**Background**

A start-up working with two rehabilitation clinics needs its first powered prosthetic hands in daily use. The wearers have lost a hand through the wrist. The product is a motor-driven right hand with four fingers and a thumb. The socket carries the battery, on/off switch and two muscle electrodes.

**Goals**

- Pinch with thumb and index, hold a key against the index's side, and grip round objects, changing grip without help from the other hand. The fingers must follow uneven objects.
- 11 N at the index pad in the pinch; 20 N across the thumb's tip; 0.4 kg carried on each fingertip.
- Every digit travels from open to shut within 2 s.
- A grip holds with no current. With a flat battery, the wearer can free a held object without tools.

**Constraints**

- 20 hands a year. Aim for a build cost below US$6,000.
- At most 100 mm across the knuckles, 200 mm from socket end to open fingertips, and 600 g.
- No lasting set from a 50 N bag hung on one finger's pad, which must stay up, a 35 N knock on the back of a fingertip, or a 150 N push on the palm.
- The laminated socket ends 55 mm across and leaves 12 mm of depth for the hand's fitting and wiring. The hand must come off with one ordinary key.
- Supply: 6 to 8.4 V, 7.4 V nominal, 6 A at most, through a six-pole latching plug that also carries the electrode signals.
- Dry daily wear under a glove.
- The maker has a general workshop with printers, sheet-metal equipment, lathes and mills. Local suppliers offer casting, moulding, forging, gear cutting, heat treatment, plating, rubber goods and circuit boards.

---

**What one fingertip asks of a knuckle**

The bag sizes the finger. I want the middle joint to close with the knuckle, so a force at the pad works on both. Nearly straight, the pad has about 71 mm of lever at the knuckle and, through the coupling, about 42 mm more. That makes 50 N × 0.113 m = 5.65 N m, which must hold with the motor off. The 0.4 kg load needs only 3.9 × 0.113 = 0.44 N m. In the pinch the combined lever shrinks to about 86 mm, so 11 N needs 0.95 N m.

One palm motor pulling cords through a differential would follow uneven objects. But on a pulley of 7 mm radius the bag puts 5.65 / 0.007 = about 800 N in a cord. A cord cannot push the finger open, and a return spring would take force from the grip. I give each digit its own motor, inside the first segment. That leaves the palm for the thumb's rotation and the electronics.

The knuckle and middle joint are 41 mm apart. A 10 mm coreless gearmotor, 27 mm long, fits there in line with a worm. The worm travels round a toothed sector fixed at the knuckle, and carries the finger with it. A backdrivable gear would need a brake as well. This worm passes an estimated 36% running, under half, so the load cannot turn it back.

**Ratio, force and speed**

The motor gives 24,000 rpm and 2.6 mN m at a 0.9 A limit. Behind an 80:1 gearhead that passes 66%, it delivers 0.137 N m. The single-start worm on a 24-tooth wheel passes 33% near stall: 0.137 × 24 × 0.33 = 1.09 N m. That gives 1.09 / 0.086 = 12.7 N in the pinch. The lasting rating is 0.54 N m, above the 0.44 needed for the carried load. Speed is 24,000 / 80 / 24 = 12.5 rpm, or 75°/s.

The thumb's pad is 66 mm from its knuckle. At 80:1 it would press with only 16.5 N, so that gearhead is 100:1. It then gives 1.36 / 0.066 = 20.6 N, at 60°/s. The thumb's rotation uses 80:1 and reaches 1.09 N m. Six motors at 0.9 A draw 5.4 A, within the supply.

**The tooth that holds the bag**

At a 7.2 mm pitch radius, 5.65 N m is 785 N. A module 0.6 tooth is 4.6 mm wide, about 1.45 mm thick at the root and 1.18 mm high. With all the load at its tip, the root sees 6 × 785 × 1.18 / (4.6 × 1.45²) = 575 MPa. Hard bronze yields near 425. A slipping clutch set to 2 N m would protect it, but would drop the bag at 18 N. The five knuckle sectors are therefore 42CrMo4, hardened to about 1,100 MPa yield. They are tinned and run in MoS2 grease against a harder 420 stainless worm.

The worm runs between a pressed bronze bush and a threaded one that sets its float. The gearhead's 2 mm hexagon slides in the worm, so thrust stays off the gearhead. The bracket swings on a 4 mm spindle in two flanged bronze bushes. At the current limit the tooth load is 151 N, or 189 N in the thumb. Bracket and knuckle block are 7075, with flat shoulders that stop the travel at −10° and 80°. The spindle is tempered 420. I estimate 3 N m of bending in it under the bag, or about 490 MPa against 600.

Two links of 1 mm hard 301 strip, one on each side of the motor, turn the middle joint from 21° to 117°. They drive it both ways. The finger's cap carries their pull and is milled from 7075. With the finger open, the bag pulls them with 50 × 39 / 3.55 = about 550 N. The fingertip's fork takes this on a 3 mm pin in two cheeks 2.05 mm thick: 550 / (2 × 2.05 × 3) = 45 MPa. Printed PA12 breaks near 48 and takes a lasting set well before that, so the four fingertips are cast in A356-T6 aluminium, which yields at 165 or more. The thumb has no middle joint: two pins fix its tip at 30°, which removes one source of play from the pinch.

**A thumb that can be pushed aside**

The thumb stands on a turntable with 95° of travel. It uses the same worm, bushes and tooth form, but its bronze wheel is free on the shaft. A sprung plate on the shaft's square seats a ridge in the wheel's groove. I estimate release between 1.5 and 3 N m, above the drive's 1.09, so the motor cannot trip it but the wearer can. This also limits the wheel's tooth load to 3 / 0.0072 = 417 N, or 305 MPa at the root, which bronze can carry. The clutch must never be built dry, because friction on the square can lock it.

**Frame, wrist and covers**

Four digits plug into a 6061 knuckle bar, each with one M3 screw. A 6 mm 7075 spine joins the bar to the wrist. The palm push gives 150 N × 52.5 mm = 7.9 N m at the spine's weakest level, where a window and two board holes leave 8 mm of width: 165 MPa against about 500.

A rotating quick-release wrist would stack a latch and sliding contacts along the forearm, and I have 12 mm. I use a 60° dovetail instead. Its plate has a 10 mm hollow collar laminated into the socket, and the joined plugs lie inside it. The hand slides on, clicks at a pin and is locked by one M3 screw.

Twenty hands a year means 60 long fingertips and 20 palms. Permanent moulds would not repay themselves, so shells, tubes and the thumb's cap and tip are powder-printed PA12, with pin holes drilled afterwards. The fingertips are cast round printed patterns that burn out, and their pin holes are reamed. The other metal pieces are milled or turned from bar; links and top plate are laser-cut. Sharing one worm stage across six drives also serves the cost aim. Motors, the turntable's sintered bush, disc springs, plugs and screws are bought.

**Leads and assembly**

Each finger's motor has a 1 mm twin lead in a groove along its sleeve. It passes round the knuckle to a slack loop under the bar, then to a keyed socket on the board behind the spine. Motor current shows contact and end of travel. Only the turntable has an encoder, since it must stop in mid-travel.

Each finger is built complete, then screwed to the bar from below while that side is open. Wrist base, thumb drive, board and palm shell follow. The thumb goes on from outside with two screws, and the back shell closes last.

**Check against the brief**

- Volume: met in the choice of processes; no piece needs a permanent mould.
- Grips: met in layout. Thumb and index pads meet with the turntable at 68.5°, and separate motors let the fingers follow the object. The driven turntable changes grip without the other hand. The key grip's force is to be tested.
- Pinch 11 N: to be tested; 12.7 N on estimate, before joint friction and the glove's drag. It falls just below 10 N with the finger wide open.
- Thumb 20 N: to be tested. The sum gives 20.6 N, a 3% margin that rests on an estimated worm efficiency. If it falls short, the thumb's current limit must rise toward its plug's 1 A. Carried load: met, 0.44 of 0.54 N m.
- Travel within 2 s: met for the fingers, 1.2 s at 7.4 V and 1.5 s at 6 V. Not shown for the thumb: 1.5 s at 7.4 V, but about 1.9 s at 6 V unloaded, so it must be timed in the glove.
- Holding without current: met by the worm.
- Release with a flat battery: expected where the thumb closes the grip, but the clutch's release torque must be measured. Missed where fingers alone hold the object: past 50° they need a 1.5 mm key, and below that they stay a hook. The hand needs a small reserve battery that a flat pack cannot drain, and a button with which the wearer drives the fingers open on it. Its size, charging and place have to be worked out, and it adds mass.
- Width: met, 88 of 100 mm. Length: met, about 180 of 200 mm. Socket: met for the fitting, 48 of 55 mm across and 10 of 12 mm deep. Room for the socket's own plug, which isn't drawn, has to be checked.
- Mass: open until the reserve battery is in. The estimate is 505 g; a cautious sum of pieces with the wrist plate comes to about 552 g. Neither counts the reserve battery, which must stay within the 48 g left.
- 50 N bag: to be tested. Tooth and spindle pass by calculation, the spindle with least margin; the cast fork sees about 45 MPa round the link pin, against 165. Links, pins, cap and bracket still need their sums.
- 35 N knock: to be tested. It is 0.7 of the bag's load, but puts the thin links in compression, and their buckling has to be worked out.
- 150 N push: to be tested. The spine passes by calculation, but its seat in the wrist base, the dovetail and the palm shell are not worked out.
- Removal with one key: met, 2 mm. Supply: met, 5.4 A for the motors and 0.04 A for the electronics, of 6 A.
- Dry wear: met only with the glove, since nothing is sealed. The worms' life in daily use is to be tested.
- Cost: not costed; quotes are needed. Printing, shared drives and bronze where it suffices serve it; the cast fingertips add to it.

I also accept about 2 mm of play at a fingertip, and a thumb axis that stops the hand from lying flat.

**Fingers that stay hooked**

The model that follows doesn't have the reserve battery yet. No hand goes to a wearer until it is in.

design.py (build123d, millimetres) builds the pieces and their assembly, and ends with product, the parts list, where each made piece names the folder of its shop programs. Its other words: bodies: what moves as one, the first standing still; joins: how the copies of a body hold; joints: a tree, each at 0 in the pose drawn; flexible: thin and springy; stops: copies that meet at the end of a range; loops: pins that close a linkage; couples: gears, screws, belts and cables; cables: drawn only; order: each copy with the way it comes from, and how far; show: about six seconds of the product at work; stands: false if it is held, hung or bolted down; mounted: what a wall, door or bench holds; part_of: the larger machine; yearly: how many are made in a year; spec: the ratings, loads, sizes and flows of such a product; drives: what moves each axis; tools: tool points with their payload. Part 1 of 3:

FILE: design.py
"""Right-hand prosthesis: a gearmotor and a self-locking worm in each digit, a link to each fingertip, and a powered thumb turntable."""
import math
from bisect import bisect
from functools import cache
from itertools import accumulate

from build123d import *


# ---- Layout and pose. x runs toward the thumb, y toward the back of the hand.
KNUCKLE_Z = 112  # above the end of the wrist's collar
FINGER_X = {"index": 32, "middle": 11, "ring": -13, "little": -32}
BEND = {"index": 12, "middle": 10, "ring": 12, "little": 1, "thumb": 2}  # knuckles as drawn, from upright
SCREW_SIDE = {"index": 1, "middle": -1, "ring": 1, "little": -1, "thumb": -1}  # where each knuckle screw's head lies
OPEN, SHUT = -10, 80  # ends of a knuckle's travel
HUB_AT, HUB_AZIMUTH = (49, -8, 70), 28  # middle of the thumb boss's face, and its turn about z
THUMB_TURN, THUMB_SWING = 22, 95  # turntable as drawn, and its travel from across the palm
THUMB_AT, THUMB_TILT, THUMB_CURL = (3.5, -4.6, 6.3), 20, 30  # thumb knuckle on the turntable, and the fixed bend of the thumb's tip

# ---- Worm stage. A digit's pieces have their origin on its knuckle axis (x), with z along the first segment.
MODULE, WHEEL_TEETH, PRESSURE_ANGLE, SHIFT = 0.6, 24, 20, 0.25  # the shift thickens the wheel's teeth
WORM_D, WORM_LOW, WORM_HIGH, WORM_EDGE, WORM_ADDENDUM = 6.5, -2.8, 2.6, 0.6, 0.9  # addendum in modules
THINNING, BACKLASH, TIP_ROOM = 0.15, 0.04, 0.15  # the hard thread gives so much of its thickness to the wheel's teeth; room at its tip in modules
JOURNAL_D, JOURNAL_PLAY, JOURNAL_LOW, WORM_FLOAT = 3, 0.04, -5.8, 0.03  # the screw bush sets the float
NECK_JOURNAL_D, WORM_END, DRIVE_HEX, DRIVE_PLAY, DRIVE_FLOOR = 3.5, 6.3, 2, 0.04, 3.6  # the upper journal holds the socket for the gearhead's hexagon
RELEASE_KEY, RELEASE_DEPTH = 1.53, 2  # socket for a 1.5 hexagon key, ISO 2936
WHEEL_WIDTH, WHEEL_OD, WHEEL_EDGE, WHEEL_HUB_R, WHEEL_FLARE_R, GAP_COUNT, FIRST_GAP = 4.6, 16.6, 0.3, 3.5, 4.2, 10, -2.5
KEY, KEY_PLAY, KEY_END, KEYWAY_FLOOR, KEYWAY_EAR, EAR_END, KEYWAY_MOUTH_D = 4, 0.04, -7, -7.1, 1.6, 3.3, 5.2  # the wheel's own key, in the block's floor
WORM_LEAD, WORM_OD, WORM_ROOT = math.pi * MODULE, WORM_D + 2 * WORM_ADDENDUM * MODULE, WORM_D - 2.5 * MODULE
WORM_ROOT_GAP = round(WORM_LEAD / 2 - (WORM_D - WORM_ROOT) * math.tan(math.radians(PRESSURE_ANGLE)) + THINNING + BACKLASH, 2)
WHEEL_R, HELIX = MODULE * WHEEL_TEETH / 2, math.degrees(math.atan(MODULE / WORM_D))
CENTRES, THROAT_R, GAP_R = WHEEL_R + SHIFT * MODULE + WORM_D / 2, WORM_D / 2 - MODULE, WORM_OD / 2 + TIP_ROOM * MODULE
GAP_ANGLES = [(FIRST_GAP + k) * 360 / WHEEL_TEETH for k in range(GAP_COUNT)]
CHAMBER_D, CHAMBER_TOP, THRUST_SEAT_D, THRUST_FACE_D = 8, 4.4, 5, 4.8  # the thrust faces stay inside the worm's root
THRUST_FLANGE_D, THRUST_FLANGE, THRUST_LENGTH = 6.4, 0.8, 2
PLUG_D, PLUG_PITCH, PLUG_LOW, PLUG_HIGH, PLUG_KEY, PLUG_KEY_DEPTH, PLUG_TAPPED = 8.5, 0.5, -7.5, -5, 3.05, 1.4, 3.1  # screw bush, M8.5 x 0.5
MOTOR_D, MOTOR_FACE, MOTOR_END, GEARHEAD, MOTOR_SHAFT_D, MOTOR_SEAT_D, ENCODER = 10, 6.5, 33.5, 13, 2.5, 10.03, 5
TAG_X, TAG, TAG_ROOM = 3, (0.3, 1.2, 1.5), 2.5  # solder tags on the motor's end, and the room for them in the thumb's closed cap
MOTOR_FLAT, MOTOR_FLAT_END, MOTOR_SCREW_Z, MOTOR_SCREW = 4.5, 10.5, 8.8, 2.5  # the set screw stands on a flat of the gearhead's nose
PRESS, PIN_PRESS, LEAD_IN, CLEAR, END_PLAY = 0.03, 0.02, 0.3, 0.3, 0.05  # interference of bushes and of pins, chamfer, room round passing pieces, room beside a lug

# ---- Knuckle
SPINDLE_D, SPINDLE_PLAY, SPINDLE_FLANGE_D, SPINDLE_FLANGE, SPINDLE_TAPPED = 4, 0.03, 6, 0.6, 4.5
LUG_R, LUG_SEAT_D, LUG_BUSH, LUG_FLANGE_D, LUG_FLANGE, LUG_FILLET = 4.5, 6, 3, 7, 0.5, 1.6
TONGUE, TONGUE_BACK, TONGUE_LOW, TONGUE_HEEL_R, NOSE, NOSE_BACK, LUG_SLOPE = 11.2, 15.8, -7.2, 2, 4.2, -3, 22
WHEEL_SLOT, WHEEL_SLOT_END, WHEEL_SLOT_TOP, CUTTER_R = 5, 7.3, WHEEL_OD / 2 + CLEAR, 1.55
SHOULDER, SLEEVE_D, SLEEVE_TOP = 5.7, 14, 27  # sleeve
LINK_WAY, LINK_WAY_R, LINK_NOTCH = 7, 0.4, 8.5
LEAD_X, LEAD_Y, LEAD_D, LEAD_GROOVE, LEAD_GROOVE_Z, LEAD_GROOVE_FLOOR = 3.3, CENTRES - 5.6, 1, 1.5, 10, CENTRES - 5.05
BLOCK_WIDTH, BLOCK_GAP, BLOCK_FRONT, BLOCK_BACK, BLOCK_FOOT, BLOCK_CORNER = 17.2, TONGUE + 2 * (LUG_FLANGE + END_PLAY), -4, 7.5, -7.5, 2
CHEEK_TOP, CHEEK_R, ANCHOR_BOSS_R = 4, 3.5, 2.6
FLOOR_TOP, FLOOR_BACK, LIP_BACK, LINK_STEP_X, LINK_STEP_Y, LINK_STEP_Z = -5, 5, -2.8, 6.9, 2.5, 3.3
TENON, TENON_THICK, TENON_R, TENON_END, TENON_PLAY, TENON_FLOOR, DIGIT_SCREW_Z = 10, 5.4, 2.6, -12, 0.06, -12.3, -15.4

# ---- First segment and its coupling to the fingertip
TUBE_D, TUBE_BORE, TUBE_TOP, TUBE_SEAM, LEAD_NOTCH = 17, 14.3, 20, 0.3, (2, 12)
APRON, APRON_PROFILE = 4.6, [(3, WHEEL_SLOT_TOP), (3, 10.5), (0.8, 10.5), (-3.6, 9.1), (-4.9, 4.2), (-4.7, 2.2), (-3.7, 2.2), (-3.7, 4.2), (-2.7, 8.3), (-1.5, WHEEL_SLOT_TOP)]
CAP_TOP, CAP_FIT, CAP_BORE, CAP_SCREW_X, CAP_SCREW_Z, CAP_RIB, CAP_RIB_R, CAP_RIB_Y = 29, 0.04, 10.4, 2.5, 24, 11, 0.5, CENTRES + 8.9  # screws and rib
NECK_FRONT, NECK_STEP, NECK_LUG_R, NECK_WINDOW = CENTRES - 7.2, 32.5, 3.7, (-2.4, 1)
NECK_HIP, ROOF_FILLET = 34, 1.5  # the neck's back carries the links' pull
CAP_WAY_X, CAP_WAY_YS, CAP_WAY_TOP, CAP_LEAD_WAY = 7.2, (CENTRES - 4, CENTRES + 3.9), 31.8, ((2.4, 4.3), (5.7, 7.7))  # ways for the links and the lead
THUMB_NECK, THUMB_ROOF = 13.5, MOTOR_END + TAG_ROOM + 1.2
JOINT = (CENTRES + 1.5, 39)  # y and z of the middle joint
JOINT_PIN_D, JOINT_PIN_PLAY, FORK_HOLE, CAST_FORK_HOLE, JOINT_HEAD_D, JOINT_HEAD = 3, 0.02, 2.9, 2.96, 6, 1.8  # the thumb's nylon needs a tighter press than the cast fingertips
JOINT_BUSH_D, JOINT_BUSH = 4.5, 3  # wrapped composite bush 3 x 4.5 x 3
ANCHOR_R, ANCHOR_ANGLE, CRANK_R, CRANK_ANGLE, LINK_LENGTH = 5.8, 32, 5.5, 102.5, 40  # crossed four-bar, ratio 1.07
LINK_X, LINK_THICK, LINK_ROOM, EYE_PLAY, LINK_PIN_D, LINK_PIN_PLAY = 6.25, 1, 0.2, 0.03, 3, 0.01  # a link on each side of the motor
ANCHOR_D, ANCHOR_PLAY, ANCHOR_HEAD_D, ANCHOR_HEAD, ANCHOR_LENGTH = 2, 0.01, 2.8, 0.4, 2.9
LINK_EYES = [((0, 0), ANCHOR_D + EYE_PLAY, 4.2), ((0, LINK_LENGTH), LINK_PIN_D + EYE_PLAY, 4.8)]  # place, bore, outside
LINK_SHANK = [(-1.2, 1.2), (0.9, -1.8), (7.7, 1.5, 4), (4.5, 33.4, 2), (1.7, 34.7, 1.7), (1.7, LINK_LENGTH), (-2, LINK_LENGTH), (-2, 36, 3), (1.1, 32.4, 5), (2.7, 4.4, 2)]  # as deep as its ways allow
FORK, FORK_GAP, BETWEEN_LINKS = 18, 2 * (LINK_X + LINK_ROOM) + LINK_THICK, 2 * (LINK_X - LINK_ROOM) - LINK_THICK
FORK_ROOM = [(12, -1.5), (4.4, -1.5), (4.4, 2.5, 3), (1.6, 6.3), (0, 9.5, 2), (-1, 13), (-14, 13), (-14, -12), (12, -12)]
THUMB_LUG = (-4.4, 3.7, 8.6)  # front, back and end of the lug inside the thumb's tip
# Stations of the tips, from the middle joint: z, y, width, thickness, lean, fullness
FINGERTIP = [(-1, -1, 18.4, 15, 0, 3.2), (9, -1.5, 18.4, 14.5, 3, 3.2), (16, -1.8, 15.4, 13, 6, 3), (23, -3.5, 13.5, 11.5, 17, 3), (30, -7, 13, 10.5, 30, 2.8), (37, -11, 12, 9, 30, 2.5)]
LITTLE_TIP = [*FINGERTIP[:2], (15, -2, 15.4, 13, 5, 2.8), (20, -2.5, 13.5, 12.5, 8, 2.6), (25, -4, 12, 11, 17, 2.5), (30.5, -6, 11, 10, 19, 2.4)]
THUMB_TIP = [(-1, -1, 18.4, 15, 0, 4), (8, -3, 18.4, 15, 16, 4), (16, -6.8, 16.5, 14, 26, 4), (24, -10.6, 16, 12.5, 24, 3.6), (33, -13.8, 14, 10, 17, 3)]
HEEL, TIP_END = 6.5, 6
PAD_D, PAD_THICK = 7.5, 1.5  # rubber pad on a flat of each tip's dome
FINGER_PAD, THUMB_PAD = (45, 0, 3.5, 1), (86, -21, 3.8, 0)  # tilt toward the end, roll, height and shift of the flat: in the pinch the two lie face to face

# ---- Thumb turntable, with z out of the boss's face
DISC_D, DISC_LOW, DISC_TOP, DRUM_D, DRUM_END, PILOT_D, PILOT = 29, 0.3, 2.3, 27, -11, 15.5, 1
HUB_SCREW_R, HUB_SCREW_ANGLES, STOP_SCREW_ANGLE, STOP_SOCKET = 10.8, (192, 147), -10, 1.8
HUB_HOLES, HUB_HOLES_D = [(0, 9.5), (0, -9.5)], 2  # a small hole on each side of the thumb
HUB_SEAT, HUB_SEAT_R = ((-8.9, -4.3), (9.5, 8.5)), 2  # corners of the seat for the block
SWING_ROOM, SWING_FRONT, SWING_BACK, SWING_FLOOR = 12.2, -7.1, 16, -10.4  # room for the worm bracket
HUB_LEAD_X, HUB_LEAD_Y, HUB_LEAD_SLOT, HUB_LEAD_TOP = 3.5, -10.4, 3, -0.9
FLANGE_D, FLANGE_END, SHAFT_D, SHAFT_PLAY, SHAFT_SHOULDER, SHOULDER_EDGE, SHAFT_END = 26, -14, 8, 0.03, -22.6, 0.2, -32.5
WHEEL_SEAT_D, WHEEL_ANGLE, SQUARE, SQUARE_R, SQUARE_PLAY, SQUARE_TOP, SHAFT_TAPPED = 6, -73, 4.7, 0.5, 0.03, -26.6, 6  # the wheel's seat and clocking, and the square on which the clutch plate slides
CLUTCH_D, CLUTCH_THICK, CLUTCH_GAP, DETENT, DETENT_CREST, DETENT_ANGLE = 13, 1.8, 0.1, 0.4, 0.6, 120  # overload clutch: a ridge that seats in one place only
RAMP, RAMP_R = 30, 0.5  # slope of the ridge's and the groove's flanks, and the radius at their roots
SPRING_D, SPRING_BORE, SPRING_THICK, SPRINGS = 12.5, 6.2, 0.5, 5  # disc springs DIN 2093 B 12.5 in series, each 0.85 high when free: 210 N seated, 285 N lifted out
BUSH_D, BUSH_LENGTH, BUSH_FLANGE_D, BUSH_FLANGE, BUSH_SEAT_Z, THRUST_WASHER = 12, 8, 16, 2, -16.05, 0.5  # flanged sintered bush 8 x 12 x 8
TURN_WHEEL_Z, CLUTCH_Z, PILOT_FLOOR = SHAFT_SHOULDER - WHEEL_WIDTH / 2, SHAFT_SHOULDER - WHEEL_WIDTH - CLUTCH_GAP, DRUM_END - PILOT - 0.2
SQUARE_ANGLE, SPRING_FITTED = WHEEL_ANGLE + DETENT_ANGLE, (CLUTCH_Z - CLUTCH_THICK - SHAFT_END) / SPRINGS
RAMP_RISE = math.tan(math.radians(RAMP))
GROOVE_EDGE, RIDGE_FOOT = DETENT_CREST / 2 + DETENT / RAMP_RISE, DETENT_CREST / 2 + (DETENT + CLUTCH_GAP) / RAMP_RISE
MOUNT_FRONT, MOUNT_BACK, MOUNT_R, MOUNT_LOW, MOUNT_LEAN = -14.6, -31.9, 10, -18, 22
MOUNT_PLAN = [(MOUNT_R, MOUNT_FRONT), (-15.5, MOUNT_FRONT), (-26.2, -25.2), (-22.6, MOUNT_BACK), (2, MOUNT_BACK), (MOUNT_R, -24)]
STOP_SLOT, STOP_FLOOR, BUSH_RECESS_D, PLUG_RECESS_D, WHEEL_ROOM_D, WHEEL_ROOM_Z = 5, -17, 17, 9, 17.2, -21.9
MOUNT_SCREW_X, MOUNT_SCREW_ZS = 17, (61, 75)

# ---- Frame and wrist
BAR_TOP, BAR_LOW, BAR_FRONT, BAR_BACK, BAR_ENDS, BAR_CORNER = KNUCKLE_Z + BLOCK_FOOT, 94.5, -3.9, 16.5, (-36.5, 41), 5
LEDGE_END, LEDGE_LOW, LEDGE_CORNER = -39.5, 98.5, 4  # the bar's top reaches on under the little finger
TOP_PLATE, PLATE_NOTCH, FRAME_SCREW_XS = 3, 16.6, (-22.5, -1, 21.5)
SPINE_FRONT, SPINE_BACK, SPINE_EDGE, SPINE_END, SPINE_TAPPED, SPINE_PLAY = 8.5, 14.5, 21.5, 24.5, 8, 0.04
SPINE_LUGS, SPINE_TOP, SPINE_TOE, SPINE_FOOT = [(17, SPINE_END), (-6, 4), (-26.5, -18)], BAR_LOW + 3, (-4, 22.5), 21.5  # let into bar and base
SPINE_Y = (SPINE_FRONT + SPINE_BACK) / 2
WRIST, WRIST_D, WRIST_TOP, WRIST_FLOOR, WRIST_EDGE = (11, 10), 48, 19, 13, 1
COLLAR_D, COLLAR_TOP, COLLAR_BORE, COLLAR_DEPTH = 43, 10, 36, 9
TIE_GROOVES, TIE_WIDTH, TIE_D, FLUTE_D, FLUTE_PCD, FLUTES = (1.5, 5.5), 2, 40.4, 5, 45, 6  # the socket's fibres are tied into the grooves, its resin keys into the flutes
BASE_D, BASE_TOP, BASE_EDGE, DOVETAIL, DOVETAIL_ANGLE, DOVETAIL_PLAY = 43, 25, 1.5, 32, 60, 0.06
FLARE_X, FLARE_ANGLE, HORN_X, BASE_FOOT = 9, 15, 14.5, WRIST_FLOOR + CLEAR  # the groove's mouth widens, and its horns are blunted
STOP_PIN_AT, STOP_PIN_D, STOP_PIN_LENGTH, STOP_PIN_SLOT = (-15, 6.3), 3, 8, 3.4
PLUNGER_AT, PLUNGER_D, PLUNGER_PITCH, PLUNGER_LENGTH, BALL_D, BALL_OUT, DIMPLE_D = (11.5, 9.5), 5, 0.8, 12, 3, 0.8, 2.25  # the ball stays pressed in by 0.1
LOCK_Z, LOCK_SEAT, LOCK_SEAT_D, LOCK_END = 15.5, 22.5, 6, 9.5
BASE_SCREW_XS, BASE_SCREW_Z = (0, 9.5, 19), 18
GLAND_AT, GLAND_D, GLAND_PITCH, GLAND_THREAD, GLAND_HEX, GLAND_HEIGHT, GLAND_MOUTH_D = (-12.5, -7.7), 8, 1.25, 8, 11, 13, 9  # in the edge that leads when the hand slides on
PIGTAIL_D, PIGTAIL_R, PIGTAIL_HEADING, ARM_PLUG = 3.6, 11, -30, (9.9, 14, 7.4)  # the lead to the arm, 60 long
PLUG_WAY, PLUG_WAY_LENGTH, PLUG_WAY_EDGE = 10.5, 30.5, 0.8  # the plate's window passes the plug, and lies under the gland for the whole slide
SPINE_OUTLINE = [(SPINE_TOE[0], SPINE_FOOT), (SPINE_TOE[1], SPINE_FOOT), (SPINE_TOE[1], 48.5), (SPINE_EDGE, 50.5, 4), (SPINE_EDGE, 82, 4), (SPINE_END, 85),
                 *(corner for (left, right), (_, following) in zip(SPINE_LUGS, SPINE_LUGS[1:]) for corner in [(right, SPINE_TOP), (left, SPINE_TOP), (left, 90.5, 3.1), (following, 90.5, 3.1)]),
                 (SPINE_LUGS[-1][1], SPINE_TOP), (SPINE_LUGS[-1][0], SPINE_TOP), (SPINE_LUGS[-1][0], 83, 3), (-15, 77, 4), (-9, 70, 8), (-9, 33, 4), (SPINE_TOE[0], 27, 4)]  # the notches pass the fingers' leads
SPINE_WINDOWS, WINDOW_R = [((-1.5, 36), (18, 53.5)), ((-1.5, 58), (12, 83))], 3.1
BOARD_AT, BOARD_THICK, BOARD_HOLE_D, SPACER = (3.5, 63), 1.6, 2.2, 3
BOARD_LEFT, BOARD_RIGHT, BOARD_LOW, BOARD_HIGH, BOARD_CORNER, BOARD_BEVEL = -20, 24, -24, 21, 2, 8
BOARD_HOLES = [(-15.5, 18), (17, 18), (-17, -18), (8, -18)]
# Each driver serves two motors, whose sockets (JST SH) face out over the nearest edge: place, turn, motors
DRIVERS = [((-6.2, 5.5), 0, ("index", "middle")), ((6.2, 5.5), 0, ("ring", "little")), ((-4.5, -8.5), 90, ("turn", "thumb"))]
SOCKET_SPREAD, SOCKET_AHEAD, SOCKET_MOUTH, SOCKET_MIDDLE, MOTOR_PLUG, MOTOR_PLUG_NOSE = 3.1, 12.2, 2.6, 1.46, (4, 2.5, 2), (2.55, 1.2, 1.4)
ENCODER_SOCKET, ENCODER_PLUG, ENCODER_PLUG_NOSE, ENCODER_LEAD_D = (-16.7, 1.6), (6, 2.5, 2), (4.55, 1.2, 1.4), 1.3  # JST SH, 4 poles
SUPPLY_HEADER, HEADER_PITCH, HEADER_HEIGHT, HEADER_OFFSET = (-4.7, -20.5), 2.5, 7.08, 0.52  # JST XH, 6 poles, under the board
SUPPLY_PLUG, SUPPLY_PLUG_NOSE, SUPPLY_WIRE_D = (17.3, 5.7, 2.8), (15.95, 4.3, 5), 1  # 24 AWG thin-wall wire
SUPPLY_LOOP = [(0, 43.5), (-5.8, 48.6), (-4.7, 52.6), (-0.5, 52.4), (2.9, 44.5)]  # y and z

# ---- Shells. Sections: z, left, right, front, back, fullness, swell of the thumb's ball, hollow of the palm
PALM = [(WRIST_TOP + CLEAR, -13, 35, -14, 34, 2, 0, 0), (27, -15, 37, -14, 34, 2, 1, 0), (36, -20, 42, -13.5, 33.5, 2.2, 3, 0.5), (46, -25.5, 47, -12.5, 32.5, 2.4, 5.5, 1),
        (55, -29.5, 49.5, -11.5, 31.5, 2.6, 7.5, 1.5), (64, -32.5, 51, -11, 30.5, 2.8, 8.5, 2), (72, -34.5, 52, -10.5, 29.5, 3, 8.5, 2), (81, -36.5, 51.5, -10, 28, 3.3, 7.5, 2),
        (90, -39, 49.5, -9.5, 25.5, 3.9, 5, 1.5), (98, -41, 47, -8.5, 22.5, 4.6, 2, 0.5), (BAR_TOP - 0.1, -43, 45, -7, 20, 5, 0, 0)]
PALM_SECTIONS, HOLLOW_X, HOLLOW_WIDTH, WALL, PARTING_Y, BAR_ROOM = 12, 22, 13, 2, 10, 0.25
# Sections of the egg-shaped thumb boss: depth, left, right, below, above
BOSS = [(0, 16, 15.3, 18, 20.7), (0.6, 17.2, 15.9, 19.3, 21.5), (2, 18, 16.3, 20.5, 22), (5, 18.4, 16.4, 21.5, 22.3), (10, 18.8, 16.3, 22, 22), (16, 19, 15.6, 21, 20), (22, 18, 11.5, 16, 15), (26, 15, 7, 10, 9)]
EGG, HUB_HOLE_D = 0.3, 28
RIDGE = [(48.2, -6.4, 89), (47.8, -7.5, 92), (45.9, -7.9, 95), (44.4, -7.6, 98), (43.3, -6.4, 101), (42, -3.6, 104)]  # crest of the ridge from the boss's peak to the index knuckle
RIDGE_SECTION = [(0, 0, 1), (2, 6.5), (-12, 1.8)]  # about the crest
SCALLOPS = [(-29.5, 12, 4.5), (-11, 16, 5.5), (11.5, 20, 7), (32.5, 19, 6.5)]  # x, width, depth
PALM_SCREW, PALM_SCREW_Y = (-22.5, 97.5), -5.9
BACK_SCREW_XS, BACK_SCREW_Z, BACK_SCREW_Y, SHELL_BOSS_D, SHELL_TAPPED = (-12, 10), 98.5, 19, 7.5, 7
WRIST_SCREW_ANGLES, WRIST_SCREW_Z, WRIST_SCREW_R = (-125, -55, 55, 125), 22.5, 23.8

# ---- Screws: pitch, clearance hole, socket head diameter, key, countersunk head diameter
SCREWS = {2: (0.4, 2.3, 3.8, 1.5, 4.48), 2.5: (0.45, 2.8, 4.5, 2, 5.6), 3: (0.5, 3.4, 5.5, 2.5, 6.72)}
X, Y, Z = Vector(1, 0, 0), Vector(0, 1, 0), Vector(0, 0, 1)


# ======== Sketch and feature helpers
def polar(r, angle):
    return r * math.cos(math.radians(angle)), r * math.sin(math.radians(angle))


def turned(points, angle):
    c, s = polar(1, angle)
    return [(u * c - v * s, u * s + v * c, *r) for u, v, *r in points]


def outline(points):
    """A face from corners (u, v) or (u, v, radius)."""
    ends, edges = [], []
    for before, (u, v, *radius), after in zip(points[-1:] + points[:-1], points, points[1:] + points[:1]):
        corner = Vector(u, v)
        a, b = (Vector(*before[:2]) - corner).normalized(), (Vector(*after[:2]) - corner).normalized()
        half, r = math.acos(a.dot(b)) / 2, sum(radius)
        ends.append((corner + a * (r / math.tan(half)), corner + (a + b).normalized() * (r / math.sin(half) - r), corner + b * (r / math.tan(half))))
    for (start, middle, end), following in zip(ends, ends[1:] + ends[:1]):
        if (end - start).length > 1e-6:
            edges.append(Edge.make_three_point_arc(start, middle, end))
        if (following[0] - end).length > 1e-6:
            edges.append(Edge.make_line(end, following[0]))
    face = Face(Wire(edges))
    return face if face.normal_at().Z > 0 else -face


def rectangle(low, high, r=0):
    return outline([(low[0], low[1], r), (high[0], low[1], r), (high[0], high[1], r), (low[0], high[1], r)])


def disc(at, d):
    return Face(Wire.make_circle(d / 2, Plane(origin=(*at, 0))))


def prism(face, plane, start, end, mode=Mode.ADD):
    """Extrudes a sketch between two levels of a plane."""
    extrude(plane.offset(start) * face, end - start, dir=plane.z_dir, mode=mode)


def cut_box(low, high, place=Location()):
    add(place * Solid.make_box(*(b - a for a, b in zip(low, high)), Plane(origin=low)), mode=Mode.SUBTRACT)


def spun(profile, at=(0, 0, 0), along=Z, mode=Mode.ADD):
    """Revolves a profile of (diameter, height) about an axis."""
    plane = Plane(origin=at, z_dir=along)
    section = Face(Wire.make_polygon([plane.from_local_coords((d / 2, 0, h)) for d, h in profile]))
    revolve(section, Axis(at, along), mode=mode)


def hole(at, along, d, depth, mouth=0, point=0):
    """A hole from its mouth inward, with a 90 degree chamfer and a drill's point if given."""
    entry = [(d + 2 * mouth, -0.5), (d + 2 * mouth, 0), (d, mouth)] if mouth else [(d, -0.5)]
    spun([(0, -0.5), *entry, (d, depth), (0, depth + point)], at, along, Mode.SUBTRACT)


def core_depth(d, depth):
    return depth + 2 * SCREWS[d][0]


def tapped(at, along, d, depth):
    """A blind thread, and the drilled hole under it."""
    core = d - SCREWS[d][0]
    hole(at, along, core, core_depth(d, depth), point=0.3 * core)
    hole(at, along, d, depth)


def countersunk(at, along, d, depth):
    hole(at, along, SCREWS[d][1], depth, mouth=(SCREWS[d][4] - SCREWS[d][1]) / 2)


def hexagon(flats):
    """The flats face along its second axis."""
    return outline([polar(flats / math.sqrt(3), 60 * k) for k in range(6)])


def mortise(face, mouth, floor, edge=LEAD_IN):
    """A pocket between two heights, with a lead-in round its mouth."""
    prism(face, Plane.XY, mouth, floor, Mode.SUBTRACT)
    extrude(Plane.XY.offset(mouth + math.copysign(edge, floor - mouth)) * face, edge, dir=Z * math.copysign(1, mouth - floor), taper=-45, mode=Mode.SUBTRACT)


def curl(bend):
    """The angle at which the link holds the middle joint when the knuckle stands at bend."""
    (anchor_y, anchor_z), (joint_y, joint_z) = polar(ANCHOR_R, ANCHOR_ANGLE - bend), JOINT
    span = math.hypot(anchor_y - joint_y, anchor_z - joint_z)
    corner = math.acos((span**2 + CRANK_R**2 - LINK_LENGTH**2) / (2 * span * CRANK_R))
    return math.degrees(math.atan2(anchor_z - joint_z, anchor_y - joint_y) - corner) % 360 - CRANK_ANGLE


# ======== Lofted shapes
def blend(rows, count):
    """Rows at even steps, on curves that pass through the given ones and never overshoot them."""
    steps = [math.dist(a[:4], b[:4]) for a, b in zip(rows, rows[1:])]
    rates = [[(v - u) / h for u, v in zip(a, b)] for a, b, h in zip(rows, rows[1:], steps)]
    slopes = [rates[0], *([2 * p * q / (p + q) if p * q > 0 else 0 for p, q in zip(a, b)] for a, b in zip(rates, rates[1:])), rates[-1]]
    run, out = [0, *accumulate(steps)], []
    for s in (i * run[-1] / (count - 1) for i in range(count)):
        k = min(bisect(run, s), len(steps)) - 1
        t, h = (s - run[k]) / steps[k], steps[k]
        out.append([(1 + 2 * t) * (1 - t) ** 2 * a + t * (1 - t) ** 2 * h * p + t * t * (3 - 2 * t) * b + t * t * (t - 1) * h * q
                    for a, b, p, q in zip(rows[k], rows[k + 1], slopes[k], slopes[k + 1])])
    return out


def oval(fullness, count):
    """Points round a unit oval: fullness 2 is a circle, 5 nearly a square."""
    ways = [polar(1, 90 + 360 * k / count) for k in range(count)]
    return [(u / r, v / r) for u, v in ways for r in [(abs(u) ** fullness + abs(v) ** fullness) ** (1 / fullness)]]


def ring(points):
    return Wire([Edge.make_spline([Vector(p) for p in points], periodic=True, parameters=list(range(len(points) + 1)))])


def inset(points, wall):
    return [(p[0] - wall * (b[1] - a[1]) / math.dist(a, b), p[1] + wall * (b[0] - a[0]) / math.dist(a, b))
            for a, p, b in zip(points[-1:] + points[:-1], points, points[1:] + points[:1])]


def palm_section(z, left, right, front, back, fullness, swell, hollow):
    points = []
    for u, v in oval(fullness, 40):
        x, y = (left + right + u * (right - left)) / 2, (front + back + v * (back - front)) / 2
        points.append((x + swell * max(u, 0) ** 2 * (1 - v) / 2, y + hollow * max(-v, 0) * math.exp(-(((x - HOLLOW_X) / HOLLOW_WIDTH) ** 2))))
    return points


def palm_body(wall=0):
    return Solid.make_loft([ring([(x, y, row[0]) for x, y in inset(palm_section(*row), wall)]) for row in blend(PALM, PALM_SECTIONS)])


def boss_body(wall=0):
    rows = [(wall, *BOSS[2][1:]), *BOSS[3:-1]] if wall else BOSS
    sections = [[(u * (right if u > 0 else left) * (1 - EGG * max(v, 0) ** 4), v * (above if v > 0 else below)) for u, v in oval(2, 24)] + [depth]
                for depth, left, right, below, above in blend(rows, 8 if wall else 18)]
    return HUB * Solid.make_loft([ring([(u, v, -depth) for u, v in inset(points, wall)]) for *points, depth in sections])


def ridge_body():
    return Solid.make_loft([(Pos(crest) * outline(RIDGE_SECTION)).outer_wire() for crest in RIDGE])


def tip_body(rows):
    def dome(row, depth):
        z, y, width, thick, lean, fullness = row
        return [(z + along, y - across, width * f, thick * f, lean, 2 + (fullness - 2) * f)
                for f in (0.1, 0.3, 0.5, 0.7, 0.85, 0.95) for along, across in [polar(depth * math.sqrt(1 - f * f), lean)]]

    stations = blend(dome(rows[0], -HEEL) + rows + dome(rows[-1], TIP_END)[::-1], 32)
    return Solid.make_loft([ring([(u * width / 2, y + across, z + along) for u, v in oval(fullness, 16) for across, along in [polar(v * thick / 2, lean)]])
                            for z, y, width, thick, lean, fullness in stations])


# ======== Places
HUB = Pos(HUB_AT) * Rot(0, 0, HUB_AZIMUTH) * Rot(90, 0, 0)
TURNTABLE = HUB * Rot(0, 0, -90 - THUMB_TURN)
THUMB_SEAT = Pos(THUMB_AT) * Rot(0, THUMB_TILT, 0)
TURN_DRIVE = Location(Plane(origin=(0, 0, TURN_WHEEL_Z), x_dir=Z, z_dir=-Y))  # a digit's worm stage, lying in the thumb mount
TURN_MESH = THUMB_TURN - 90 - WHEEL_ANGLE  # the bend at which a knuckle's worm stands on its wheel as the turntable's does
ACROSS = Location(Plane.YZ)  # lays a turned piece along x
DIGITS, SIDES = list(BEND), (-1, 1)
BLOCKS = [Pos(x, 0, KNUCKLE_Z) for x in FINGER_X.values()] + [TURNTABLE * THUMB_SEAT]
SEGMENTS = [block * Rot(bend, 0, 0) for block, bend in zip(BLOCKS, BEND.values())]
TIPS = [segment * Pos(0, *JOINT) * Rot(THUMB_CURL if digit == "thumb" else curl(bend), 0, 0) for segment, (digit, bend) in zip(SEGMENTS, BEND.items())]
STAGES = [stage * Pos(0, CENTRES, 0) for stage in [*SEGMENTS, HUB * TURN_DRIVE]]
MOTORS = [*STAGES[:5], STAGES[5] * Rot(0, 0, 90)]  # each with its flat toward its set screw
WORMS = [stage * Rot(0, 0, WHEEL_TEETH * bend) for stage, bend in zip(STAGES, [*BEND.values(), TURN_MESH])]
SPINDLES = [block * ACROSS * Rot(90 - 90 * side, 0, 0) for block, side in zip(BLOCKS, SCREW_SIDE.values())]
JOINT_PINS = [tip * ACROSS * Rot(180 * (digit == "little"), 0, 0) * Pos(0, 0, FORK / 2) for tip, digit in zip(TIPS, DIGITS)]
ANCHOR, CRANK = polar(ANCHOR_R, ANCHOR_ANGLE), polar(CRANK_R, CRANK_ANGLE)
THUMB_PIN = tuple(a + b for a, b in zip(JOINT, polar(CRANK_R, CRANK_ANGLE + THUMB_CURL)))
BOARD = Location(Plane(origin=(BOARD_AT[0], SPINE_BACK + SPACER, BOARD_AT[1]), x_dir=-X, z_dir=Y))
IN_SOCKET = Pos(0, SOCKET_MOUTH, BOARD_THICK + SOCKET_MIDDLE) * Rot(-90, 0, 0)
PLUGS = {motor: BOARD * Pos(centre) * Rot(0, 0, turn) * Pos(side * SOCKET_SPREAD, SOCKET_AHEAD) * IN_SOCKET for centre, turn, motors in DRIVERS for side, motor in zip(SIDES, motors)}
ENCODER_PLACE = BOARD * Pos(ENCODER_SOCKET) * Rot(0, 0, 90) * IN_SOCKET
SUPPLY = BOARD * Pos(*SUPPLY_HEADER, -HEADER_HEIGHT) * Rot(180, 0, 0)
GLAND, PLUNGER = Pos(WRIST) * Pos(*GLAND_AT, BASE_TOP), Pos(WRIST) * Pos(*PLUNGER_AT, WRIST_FLOOR)
COIL = Pos(WRIST) * Pos(*GLAND_AT, ARM_PLUG[2] / 2) * Rot(0, 0, PIGTAIL_HEADING) * Pos(PIGTAIL_R, PIGTAIL_R) * Rot(0, 0, -PIGTAIL_HEADING)  # middle of the pigtail's turn in the collar
FRONT = Plane(origin=(0, 0, 0), x_dir=X, z_dir=-Y)  # sketches in x and z


def point(place, *at):
    return (place * Pos(*at)).position


def way(place, *along):
    return (point(place, *along) - place.position).normalized()


def facing(at, along):
    return Location(Plane(origin=at, z_dir=along))


def link_place(block, tip, side):
    eye, far = (point(place, side * LINK_X - LINK_THICK / 2, *pin) for place, pin in ((block, ANCHOR), (tip, CRANK)))
    return Location(Plane(origin=eye, x_dir=(far - eye).cross(way(block, X)), z_dir=way(block, X)))


def pad_place(rows):
    """The middle of a pad's seat, with z out of the tip."""
    (z, y, _, _, lean, _), (tilt, roll, height, shift) = rows[-1], THUMB_PAD if rows is THUMB_TIP else FINGER_PAD
    return Pos(0, y, z) * Rot(90 + lean - tilt, roll, 0) * Pos(0, shift, height)


PADS = [tip * pad_place(rows) for tip, rows in zip(TIPS, (FINGERTIP, FINGERTIP, FINGERTIP, LITTLE_TIP, THUMB_TIP))]


def round_wrist(r, angle, z):
    x, y = polar(r, angle)
    return Vector(WRIST[0] + x, WRIST[1] + y, z)


def inward(angle):
    return Vector(*polar(-1, angle))


# ======== Worm stage
@cache
def make_worm():
    """Single start, right hand. The gearhead's hexagon slides in the upper socket and leaves the thrust to the bushes; the lower one takes a key."""
    flank, deep = math.tan(math.radians(PRESSURE_ANGLE)), (WORM_OD - WORM_ROOT) / 2 + 0.1
    journal, neck, root, mouth = JOURNAL_D - JOURNAL_PLAY, NECK_JOURNAL_D - JOURNAL_PLAY, WORM_ROOT_GAP / 2, WORM_ROOT_GAP / 2 + deep * flank
    groove = Plane.XZ * outline([(WORM_ROOT / 2, -root), (WORM_ROOT / 2 + deep, -mouth), (WORM_ROOT / 2 + deep, mouth), (WORM_ROOT / 2, root)])
    turn = Solid.sweep(groove, Wire([Edge.make_helix(WORM_LEAD, WORM_LEAD, WORM_D / 2)]), is_frenet=True)
    with BuildPart() as worm:
        spun([(0, JOURNAL_LOW), (journal - 2 * LEAD_IN, JOURNAL_LOW), (journal, JOURNAL_LOW + LEAD_IN), (journal, WORM_LOW), (WORM_OD - 2 * WORM_EDGE, WORM_LOW),
              (WORM_OD, WORM_LOW + WORM_EDGE), (WORM_OD, WORM_HIGH - WORM_EDGE), (WORM_OD - 2 * WORM_EDGE, WORM_HIGH), (neck, WORM_HIGH),
              (neck, WORM_END - LEAD_IN), (neck - 2 * LEAD_IN, WORM_END), (0, WORM_END)])
        for lead in range(-3, 2):
            add(Pos(0, 0, (lead + 0.25) * WORM_LEAD) * turn, mode=Mode.SUBTRACT)
        hole((0, 0, WORM_END), -Z, DRIVE_HEX, WORM_END - DRIVE_FLOOR + CLEAR, LEAD_IN, point=0.3 * DRIVE_HEX)
        prism(hexagon(DRIVE_HEX + DRIVE_PLAY), Plane.XY, DRIVE_FLOOR, WORM_END, Mode.SUBTRACT)
        hole((0, 0, JOURNAL_LOW), Z, round(RELEASE_KEY, 1), RELEASE_DEPTH + CLEAR, point=0.3 * RELEASE_KEY)
        prism(hexagon(RELEASE_KEY), Plane.XY, JOURNAL_LOW, JOURNAL_LOW + RELEASE_DEPTH, Mode.SUBTRACT)
    return worm.part


def gap_flanks(z, count=7):
    """Both flanks of a tooth gap on the first axis, so far from the wheel's middle. The gap follows the worm's round and lead, so the teeth bear across their width."""
    pressure, shift = math.radians(PRESSURE_ANGLE), SHIFT + (GAP_R - math.sqrt(GAP_R**2 - z**2)) / MODULE
    base, root, mouth = WHEEL_R * math.cos(pressure), WHEEL_R + (shift - WORM_ADDENDUM - TIP_ROOM) * MODULE, WHEEL_OD / 2 + MODULE
    involute = lambda r: math.degrees(math.tan(a := math.acos(min(base / r, 1))) - a)
    half = lambda r: math.degrees(math.pi / 2 - 2 * shift * math.tan(pressure) - THINNING / MODULE) / WHEEL_TEETH + involute(r) - involute(WHEEL_R)
    middle, radii = math.degrees(z * MODULE / WORM_D / WHEEL_R), [root + (mouth - root) * (k / (count - 1)) ** 1.5 for k in range(count)]
    return [[Vector(*polar(r, middle + side * half(r)), z) for r in radii] for side in SIDES]


@cache
def throated_wheel(first=0):
    """A rim turned hollow round the worm, with the gaps that its travel needs."""
    r, half = WHEEL_OD / 2, WHEEL_WIDTH / 2
    gap = Solid.make_loft([Wire([Edge.make_spline(a), Edge.make_line(a[-1], b[-1]), Edge.make_spline(b[::-1]), Edge.make_line(b[0], a[0])])
                           for k in range(-3, 4) for a, b in [gap_flanks(k * (half + 0.1) / 3)]])
    with BuildPart() as wheel:
        spun([(0, -half), (2 * (r - WHEEL_EDGE), -half), (WHEEL_OD, WHEEL_EDGE - half), (WHEEL_OD, half - WHEEL_EDGE), (2 * (r - WHEEL_EDGE), half), (0, half)])
        Torus(CENTRES, THROAT_R, mode=Mode.SUBTRACT)
        add([Rot(0, 0, angle) * gap for angle in GAP_ANGLES[first:]], mode=Mode.SUBTRACT)
    return wheel.part


def sector_outline(stock=0):
    """The toothed sector between its end gaps, the hub, and the key that points down, with so much stock on its flanks."""
    first, last, half, far = GAP_ANGLES[0], GAP_ANGLES[-1], (KEY - KEY_PLAY) / 2 + stock, WHEEL_R + 3
    flare, neck = math.degrees(math.acos(WHEEL_HUB_R / WHEEL_FLARE_R)), 270 - math.degrees(math.asin(half / WHEEL_FLARE_R))
    hub = polar(WHEEL_HUB_R / math.cos(math.radians((neck - last) / 2 - flare)), (last + neck) / 2)
    key = [(-half, KEY_END + LEAD_IN), (LEAD_IN - half, KEY_END), (half - LEAD_IN, KEY_END), (half, KEY_END + LEAD_IN), (half, half * math.tan(math.radians(first)), CUTTER_R)]
    return outline([*(polar(far, first + k * (last - first) / 3) for k in range(4)), (*polar(WHEEL_FLARE_R, last), CUTTER_R), (*hub, WHEEL_HUB_R), (*polar(WHEEL_FLARE_R, neck), CUTTER_R), *key])


@cache
def make_worm_wheel():
    """Hardened steel, since the locked worm leaves every load on the digit to these teeth; it stays softer than the worm, and runs in MoS2 grease.
    Its key slips into the block, the spindle places it, and retaining compound fills the play. The worm never passes the first tooth, whose back stays solid."""
    blank = throated_wheel(first=1)
    with BuildPart() as wheel:
        add(blank)
        prism(sector_outline(), Plane.XY, -WHEEL_WIDTH, WHEEL_WIDTH, Mode.INTERSECT)
        Hole(SPINDLE_D / 2)
    return wheel.part


@cache
def make_turn_wheel():
    """Free on its shaft: the V-groove across its face drives the clutch plate's ridge."""
    blank, face = throated_wheel(), -WHEEL_WIDTH / 2
    groove = outline([(-GROOVE_EDGE, face), (GROOVE_EDGE, face), (0, face + GROOVE_EDGE * RAMP_RISE, RAMP_R)])
    with BuildPart() as wheel:
        add(blank)
        Hole(WHEEL_SEAT_D / 2)
        prism(groove, Plane(Rot(0, 0, DETENT_ANGLE) * ACROSS), -WHEEL_OD, WHEEL_OD, Mode.SUBTRACT)
    return wheel.part


@cache
def make_thrust_bush():
    seat, face, flange, top = THRUST_SEAT_D + PRESS, WORM_HIGH + WORM_FLOAT / 2, CHAMBER_TOP - THRUST_FLANGE, CHAMBER_TOP + THRUST_LENGTH
    with BuildPart() as bush:
        spun([(NECK_JOURNAL_D, face), (THRUST_FACE_D, face), (THRUST_FACE_D, flange), (THRUST_FLANGE_D, flange), (THRUST_FLANGE_D, CHAMBER_TOP), (seat, CHAMBER_TOP),
              (seat, top - LEAD_IN), (seat - 2 * LEAD_IN, top), (NECK_JOURNAL_D, top)])
    return bush.part


@cache
def make_screw_bush():
    """Carries the worm's lower journal, and sets its end play; a hexagon key fits the mouth of its bore."""
    face = WORM_LOW - WORM_FLOAT / 2
    with BuildPart() as bush:
        spun([(JOURNAL_D, PLUG_LOW), (PLUG_D, PLUG_LOW), (PLUG_D, PLUG_HIGH - LEAD_IN), (PLUG_D - 2 * LEAD_IN, PLUG_HIGH), (THRUST_FACE_D, PLUG_HIGH), (THRUST_FACE_D, face), (JOURNAL_D, face)])
        prism(hexagon(PLUG_KEY), Plane.XY, PLUG_LOW, PLUG_LOW + PLUG_KEY_DEPTH, Mode.SUBTRACT)
    return bush.part


@cache
def make_gearmotor(encoder=False):
    joint, end = MOTOR_FACE + GEARHEAD, MOTOR_END + ENCODER * encoder
    with BuildPart() as case:
        spun([(0, MOTOR_FACE), (MOTOR_D - 2 * LEAD_IN, MOTOR_FACE), (MOTOR_D, MOTOR_FACE + LEAD_IN), (MOTOR_D, joint - LEAD_IN), (MOTOR_D - 2 * LEAD_IN, joint), (MOTOR_D, joint + LEAD_IN),
              (MOTOR_D, end - LEAD_IN), (MOTOR_D - 2 * LEAD_IN, end), (0, end)])
        hole((0, 0, MOTOR_FACE), Z, MOTOR_SHAFT_D + 0.04, 4.1)
        cut_box((-MOTOR_D, MOTOR_FLAT, MOTOR_FACE), (MOTOR_D, MOTOR_D, MOTOR_FLAT_END))
        if not encoder:
            with Locations(*((side * TAG_X, 0, end) for side in SIDES)):
                Box(*TAG, align=(Align.CENTER, Align.CENTER, Align.MIN))
    return case.part


@cache
def make_gearmotor_shaft():
    with BuildPart() as shaft:
        prism(disc((0, 0), MOTOR_SHAFT_D), Plane.XY, MOTOR_FACE, MOTOR_FACE + 4)
        prism(hexagon(DRIVE_HEX), Plane.XY, DRIVE_FLOOR + CLEAR, MOTOR_FACE)
    return shaft.part


def worm_bores(place=Location()):
    """Motor seat, worm chamber and the seats of its two bushes, on one axis."""
    at, up = lambda z: point(place, 0, CENTRES, z), way(place, Z)
    hole(at(TONGUE_LOW), up, CHAMBER_D, CHAMBER_TOP - TONGUE_LOW)
    hole(at(TONGUE_LOW), up, PLUG_D, PLUG_TAPPED)
    hole(at(CHAMBER_TOP), up, THRUST_SEAT_D, MOTOR_FACE, LEAD_IN)
    hole(point(place, 0, CENTRES, MOTOR_FACE + 0.5), up, MOTOR_SEAT_D, SLEEVE_TOP)

# ======== Digit
def tongue_profile():
    """Two square faces meet the block's floor, one at each end of the knuckle's travel."""
    limb = (TONGUE_LOW + FLOOR_BACK * math.sin(math.radians(OPEN))) / math.cos(math.radians(OPEN))
    throat = math.degrees(math.asin((FLOOR_BACK - LUG_FILLET) / (LUG_R + LUG_FILLET)))
    lug = [(*polar(LUG_R / math.cos(math.radians((90 + throat) / 4)), 180 + k * (90 + throat) / 4), LUG_R) for k in (1, 3)]
    corner = (FLOOR_BACK, (FLOOR_BACK * math.sin(math.radians(throat)) - LUG_R) / math.cos(math.radians(throat)), LUG_FILLET)
    stops = turned([(-LUG_R, NOSE), *lug, corner, (FLOOR_BACK, limb)], -OPEN)
    return outline([*stops, (TONGUE_BACK, TONGUE_LOW, TONGUE_HEEL_R), (TONGUE_BACK, SHOULDER), (NOSE_BACK, SHOULDER)])


def lead_lug():
    """The right lug has no nose: the motor's lead slides over its round, clear of the stop."""
    run = (SHOULDER - LUG_R / math.cos(math.radians(LUG_SLOPE))) / math.tan(math.radians(LUG_SLOPE))
    half = (90 - OPEN - LUG_SLOPE) / 2
    return outline([polar(LUG_R, 180 - OPEN), (*polar(LUG_R / math.cos(math.radians(half)), 180 - OPEN - half), LUG_R), (run, SHOULDER), (run, 0)])


def wheel_slot(start, end):
    return rectangle((-WHEEL_SLOT / 2, start), (WHEEL_SLOT / 2, end), CUTTER_R)


@cache
def make_worm_bracket():
    nose = (rectangle((-2 * LUG_R, polar(LUG_R, 180 - OPEN)[1]), (max(v.X for v in lead_lug().vertices()), SHOULDER)) - lead_lug()).faces().sort_by(SortBy.AREA)[-1]
    with BuildPart() as bracket:
        spun([(0, SHOULDER), (SLEEVE_D, SHOULDER), (SLEEVE_D, SLEEVE_TOP - LEAD_IN), (SLEEVE_D - 2 * LEAD_IN, SLEEVE_TOP), (0, SLEEVE_TOP)], (0, CENTRES, 0))
        prism(rectangle((-TONGUE / 2, 0), (TONGUE / 2, 2 * CENTRES)), Plane.XY, SHOULDER, SLEEVE_TOP, Mode.INTERSECT)
        prism(tongue_profile(), Plane.YZ, -TONGUE / 2, TONGUE / 2)
        prism(nose, Plane.YZ, 0, TONGUE, Mode.SUBTRACT)
        worm_bores()
        hole((0, CENTRES, SLEEVE_TOP), -Z, MOTOR_SEAT_D, 1, LEAD_IN)
        prism(wheel_slot(0, WHEEL_SLOT_TOP), FRONT, -WHEEL_SLOT_END, 2 * LUG_R, Mode.SUBTRACT)
        prism(wheel_slot(-2 * LUG_R, CENTRES), Plane.XY, TONGUE_LOW, CHAMBER_TOP, Mode.SUBTRACT)
        hole((TONGUE / 2, 0, 0), -X, LUG_SEAT_D, TONGUE)
        groove = rectangle((LEAD_X - LEAD_GROOVE / 2, LEAD_GROOVE_Z - LEAD_GROOVE / 2), (LEAD_X + LEAD_GROOVE / 2, MOTOR_END), LEAD_GROOVE / 2)
        prism(groove, FRONT, -LEAD_GROOVE_FLOOR, 0, Mode.SUBTRACT)
        for x, z in ((0, MOTOR_SCREW_Z), *((side * CAP_SCREW_X, CAP_SCREW_Z) for side in SIDES)):
            hole((x, CENTRES + SLEEVE_D / 2, z), -Y, 2, 4)
    return bracket.part


@cache
def make_lug_bush():
    seat = LUG_SEAT_D + PRESS
    with BuildPart() as bush:
        spun([(SPINDLE_D, -LUG_BUSH), (seat - 2 * LEAD_IN, -LUG_BUSH), (seat, LEAD_IN - LUG_BUSH), (seat, 0), (LUG_FLANGE_D, 0), (LUG_FLANGE_D, LUG_FLANGE), (SPINDLE_D, LUG_FLANGE)])
    return bush.part


def block_plan():
    half = BLOCK_WIDTH / 2
    return outline([(-half, BLOCK_FRONT, BLOCK_CORNER), (half, BLOCK_FRONT, BLOCK_CORNER), (half, BLOCK_BACK), (-half, BLOCK_BACK)])


def cheek_profile():
    """Each cheek rises to a boss for a link's anchor pin."""
    top = ANCHOR[1] + ANCHOR_BOSS_R
    return outline([(BLOCK_FRONT, BLOCK_FOOT), (BLOCK_BACK, BLOCK_FOOT), (BLOCK_BACK, top, ANCHOR_BOSS_R), (ANCHOR[0] - 1, top, ANCHOR_BOSS_R), (1, CHEEK_TOP, 3.1), (BLOCK_FRONT, CHEEK_TOP, CHEEK_R)])


def tenon(play=0):
    return rectangle((-(TENON + play) / 2, -(TENON_THICK + play) / 2), ((TENON + play) / 2, (TENON_THICK + play) / 2), TENON_R + play / 2)


def block_floor():
    return rectangle((-BLOCK_GAP / 2, LIP_BACK), (BLOCK_GAP / 2, 2 * BLOCK_BACK), CUTTER_R)


def keyway():
    """It guides the key's flanks and faces, and so centres the wheel's throat on the worm; an ear at each corner frees the cutter."""
    face, flank, land, r = (WHEEL_WIDTH + KEY_PLAY) / 2, KEY / 2, KEY / 2 - KEYWAY_EAR, KEYWAY_EAR / 2
    end = [(EAR_END, -flank, r), (EAR_END, -land, r), (face, -land), (face, land), (EAR_END, land, r), (EAR_END, flank, r)]
    return outline(end + turned(end, 180))


def link_step():
    return rectangle((-LINK_STEP_X, -LUG_R), (LINK_STEP_X, BLOCK_WIDTH), 3.1)


@cache
def make_knuckle_block():
    half, high = BLOCK_WIDTH / 2, BLOCK_WIDTH
    with BuildPart() as block:
        prism(cheek_profile(), Plane.YZ, -half, half)
        prism(block_plan(), Plane.XY, BLOCK_FOOT, high, Mode.INTERSECT)
        prism(tenon(), Plane.XY, TENON_END, BLOCK_FOOT)
        chamfer(block.edges().group_by(Axis.Z)[0], LEAD_IN)
        cut_box((-BLOCK_GAP / 2, BLOCK_FRONT, -LUG_R), (BLOCK_GAP / 2, BLOCK_BACK, high))
        prism(block_floor(), Plane.XY, FLOOR_TOP, 0, Mode.SUBTRACT)
        prism(keyway(), Plane.XY, KEYWAY_FLOOR, 0, Mode.SUBTRACT)
        spun([(0, 0), (KEYWAY_MOUTH_D, 0), (KEY, (KEYWAY_MOUTH_D - KEY) / 2), (0, (KEYWAY_MOUTH_D - KEY) / 2)], (0, 0, FLOOR_TOP), -Z, Mode.SUBTRACT)
        cut_box((-LINK_STEP_X, BLOCK_FRONT, LINK_STEP_Z), (LINK_STEP_X, BLOCK_BACK, high))
        prism(link_step(), FRONT, -BLOCK_BACK, -LINK_STEP_Y, Mode.SUBTRACT)
        cut_box((-LINK_STEP_X, FLOOR_BACK, BLOCK_FOOT), (LINK_STEP_X, BLOCK_BACK, high))
        for side in SIDES:
            hole((side * half, 0, 0), X * -side, SPINDLE_D, half, LEAD_IN)
            hole((side * half, *ANCHOR), X * -side, ANCHOR_D, half)
        hole((0, 0, TENON_END), Z, 3, KEYWAY_FLOOR - TENON_END)
    return block.part


@cache
def make_spindle():
    """A plain round journal, as long as the block is wide, so that its screw holds it fast."""
    end, d = BLOCK_WIDTH / 2, SPINDLE_D - SPINDLE_PLAY
    with BuildPart() as spindle:
        spun([(0, -end - SPINDLE_FLANGE), (SPINDLE_FLANGE_D, -end - SPINDLE_FLANGE), (SPINDLE_FLANGE_D, -end), (d, -end), (d, end - LEAD_IN), (d - 2 * LEAD_IN, end), (0, end)])
        tapped((0, 0, end), -Z, 2.5, SPINDLE_TAPPED)
    return spindle.part


def link_ways():
    return rectangle((-FORK_GAP / 2, CENTRES - LINK_WAY / 2), (FORK_GAP / 2, CENTRES + LINK_WAY / 2), LINK_WAY_R)


@cache
def make_tube():
    """The apron covers the front of the wheel and keeps the tube from turning; the glove covers the knuckle's back."""
    (width, top), end = LEAD_NOTCH, TUBE_TOP - TUBE_SEAM
    with BuildPart() as tube:
        spun([(TUBE_BORE, SHOULDER), (TUBE_D, SHOULDER), (TUBE_D, end - 0.2), (TUBE_D - 0.4, end), (TUBE_BORE, end)], (0, CENTRES, 0))
        prism(link_ways(), Plane.XY, SHOULDER, end, Mode.SUBTRACT)
        cut_box((-LEAD_X, 0, SHOULDER), (LEAD_X, CENTRES, WHEEL_SLOT_TOP))
        prism(outline(APRON_PROFILE), Plane.YZ, -APRON / 2, APRON / 2)
        for side in SIDES:
            prism(rectangle((0, 0), (2 * CENTRES, LINK_NOTCH)), Plane.YZ, side * TONGUE / 2, side * TUBE_D, Mode.SUBTRACT)
        prism(rectangle((LEAD_X - width / 2, 0), (LEAD_X + width / 2, top), width / 2), FRONT, -CENTRES / 2, 0, Mode.SUBTRACT)
    return tube.part


def cap_plan():
    """The tube's round, drawn out at the back to a flat for the two screws."""
    r, x, y = TUBE_D / 2, CAP_RIB / 2, CAP_RIB_Y - CENTRES
    leave = math.degrees(math.atan2(y, x) - math.acos(r / math.hypot(x, y)))
    third = (180 + 2 * leave) / 3
    return Pos(0, CENTRES) * outline([(x, y, CAP_RIB_R), (-x, y, CAP_RIB_R), *((*polar(r / math.cos(math.radians(third / 2)), 270 + k * third), r) for k in (-1, 0, 1))])


def cap_body(neck, width):
    """Bored to fit the sleeve, on whose end it stands, and held by two screws; its neck bridges the motor's end."""
    with BuildPart() as cap:
        prism(neck, Plane.YZ, -width / 2, width / 2)
        prism(cap_plan(), Plane.XY, CAP_TOP, 2 * CAP_TOP, Mode.INTERSECT)
        prism(cap_plan(), Plane.XY, TUBE_TOP, CAP_TOP)
        hole((0, CENTRES, TUBE_TOP), Z, SLEEVE_D + CAP_FIT, SLEEVE_TOP - TUBE_TOP, LEAD_IN)
        for side in SIDES:
            countersunk((side * CAP_SCREW_X, CAP_RIB_Y, CAP_SCREW_Z), -Y, 2, 4)
    return cap.part


def neck_profile():
    """A hook over the motor's end, open to the front for the link pin."""
    (y, z), r, (front, back), dip = JOINT, NECK_LUG_R, CAP_WAY_YS, CAP_TOP + CLEAR
    slope = math.atan2(NECK_HIP - z, CAP_RIB_Y - y) + math.acos(r / math.dist(JOINT, (CAP_RIB_Y, NECK_HIP)))
    return outline([(NECK_FRONT, CAP_TOP), (CAP_RIB_Y, CAP_TOP), (CAP_RIB_Y, NECK_HIP, 3), (y + r * (1 - math.sin(slope)) / math.cos(slope), z + r, r), (y - r, z + r, r), (y - r, z - r, r),
                    (back, z - r, 2), (back, dip, 2), (front, dip, 2), (front, NECK_STEP), (NECK_FRONT, NECK_STEP, 1)])


def cap_link_ways():
    return rectangle((-CAP_WAY_X, CAP_WAY_YS[0]), (CAP_WAY_X, CAP_WAY_YS[1]), CUTTER_R)


def cap_lead_way():
    return rectangle(*CAP_LEAD_WAY, CUTTER_R)


def cap_window():
    return rectangle((NECK_WINDOW[0], -NECK_FRONT), (NECK_WINDOW[1], CAP_WAY_YS[0] + 1), CUTTER_R)


@cache
def make_cap():
    """A finger's cap carries the middle joint and passes both links."""
    (y, z), half, r = JOINT, BETWEEN_LINKS / 2, CAP_BORE / 2
    body = cap_body(neck_profile(), BETWEEN_LINKS)
    with BuildPart() as cap:
        add(body)
        bore = Pos(0, CENTRES) * Plane.XZ.location * outline([(0, SLEEVE_TOP), (r, SLEEVE_TOP), (r, z - NECK_LUG_R, ROOF_FILLET), (0, z - NECK_LUG_R)])
        revolve(bore, Axis((0, CENTRES, 0), Z), mode=Mode.SUBTRACT)
        prism(cap_link_ways(), Plane.XY, TUBE_TOP, CAP_WAY_TOP, Mode.SUBTRACT)
        prism(cap_lead_way(), Plane.XY, SLEEVE_TOP, NECK_STEP, Mode.SUBTRACT)
        prism(cap_window(), Plane.XY, CAP_TOP - 1, NECK_STEP, Mode.SUBTRACT)
        for side in SIDES:
            hole((side * half, y, z), X * -side, JOINT_BUSH_D, half, LEAD_IN)
    return cap.part


@cache
def make_thumb_cap():
    """The thumb has no middle joint: two pins fix its tip on this lug, so that it meets the fingers stiffly."""
    front, back, end = THUMB_LUG
    lug = [(JOINT[0] + u, JOINT[1] + v, *r) for u, v, *r in turned([(back, -1.5, 2), (back, end, 3), (front, end, 3), (front, 0.5)], THUMB_CURL)]
    body = cap_body(outline([(NECK_FRONT, CAP_TOP), (CAP_RIB_Y, CAP_TOP), (CAP_RIB_Y, NECK_HIP + 2, 2), *lug, (NECK_FRONT, THUMB_ROOF, 1)]), THUMB_NECK)
    with BuildPart() as cap:
        add(body)
        hole((0, CENTRES, SLEEVE_TOP), Z, CAP_BORE, MOTOR_END + TAG_ROOM - SLEEVE_TOP)
        prism(rectangle((LEAD_X - 0.8, LEAD_Y - 0.7), (LEAD_X + 0.8, LEAD_Y + 2.7), 0.7), Plane.XY, SLEEVE_TOP, MOTOR_END + TAG_ROOM, Mode.SUBTRACT)
        for pin in (JOINT, THUMB_PIN):
            hole((THUMB_NECK / 2, *pin), -X, FORK_HOLE, THUMB_NECK)
    return cap.part


def link_outline():
    return (outline(LINK_SHANK) + [disc(eye, outside) for eye, _, outside in LINK_EYES]).face()


@cache
def make_link():
    with BuildPart() as link:
        prism(link_outline(), Plane.XY, 0, LINK_THICK)
        for eye, d, _ in LINK_EYES:
            with Locations(eye):
                Hole(d / 2)
    return link.part


@cache
def make_pad():
    with BuildPart() as pad:
        prism(disc((0, 0), PAD_D), Plane.XY, 0, PAD_THICK)
    return pad.part
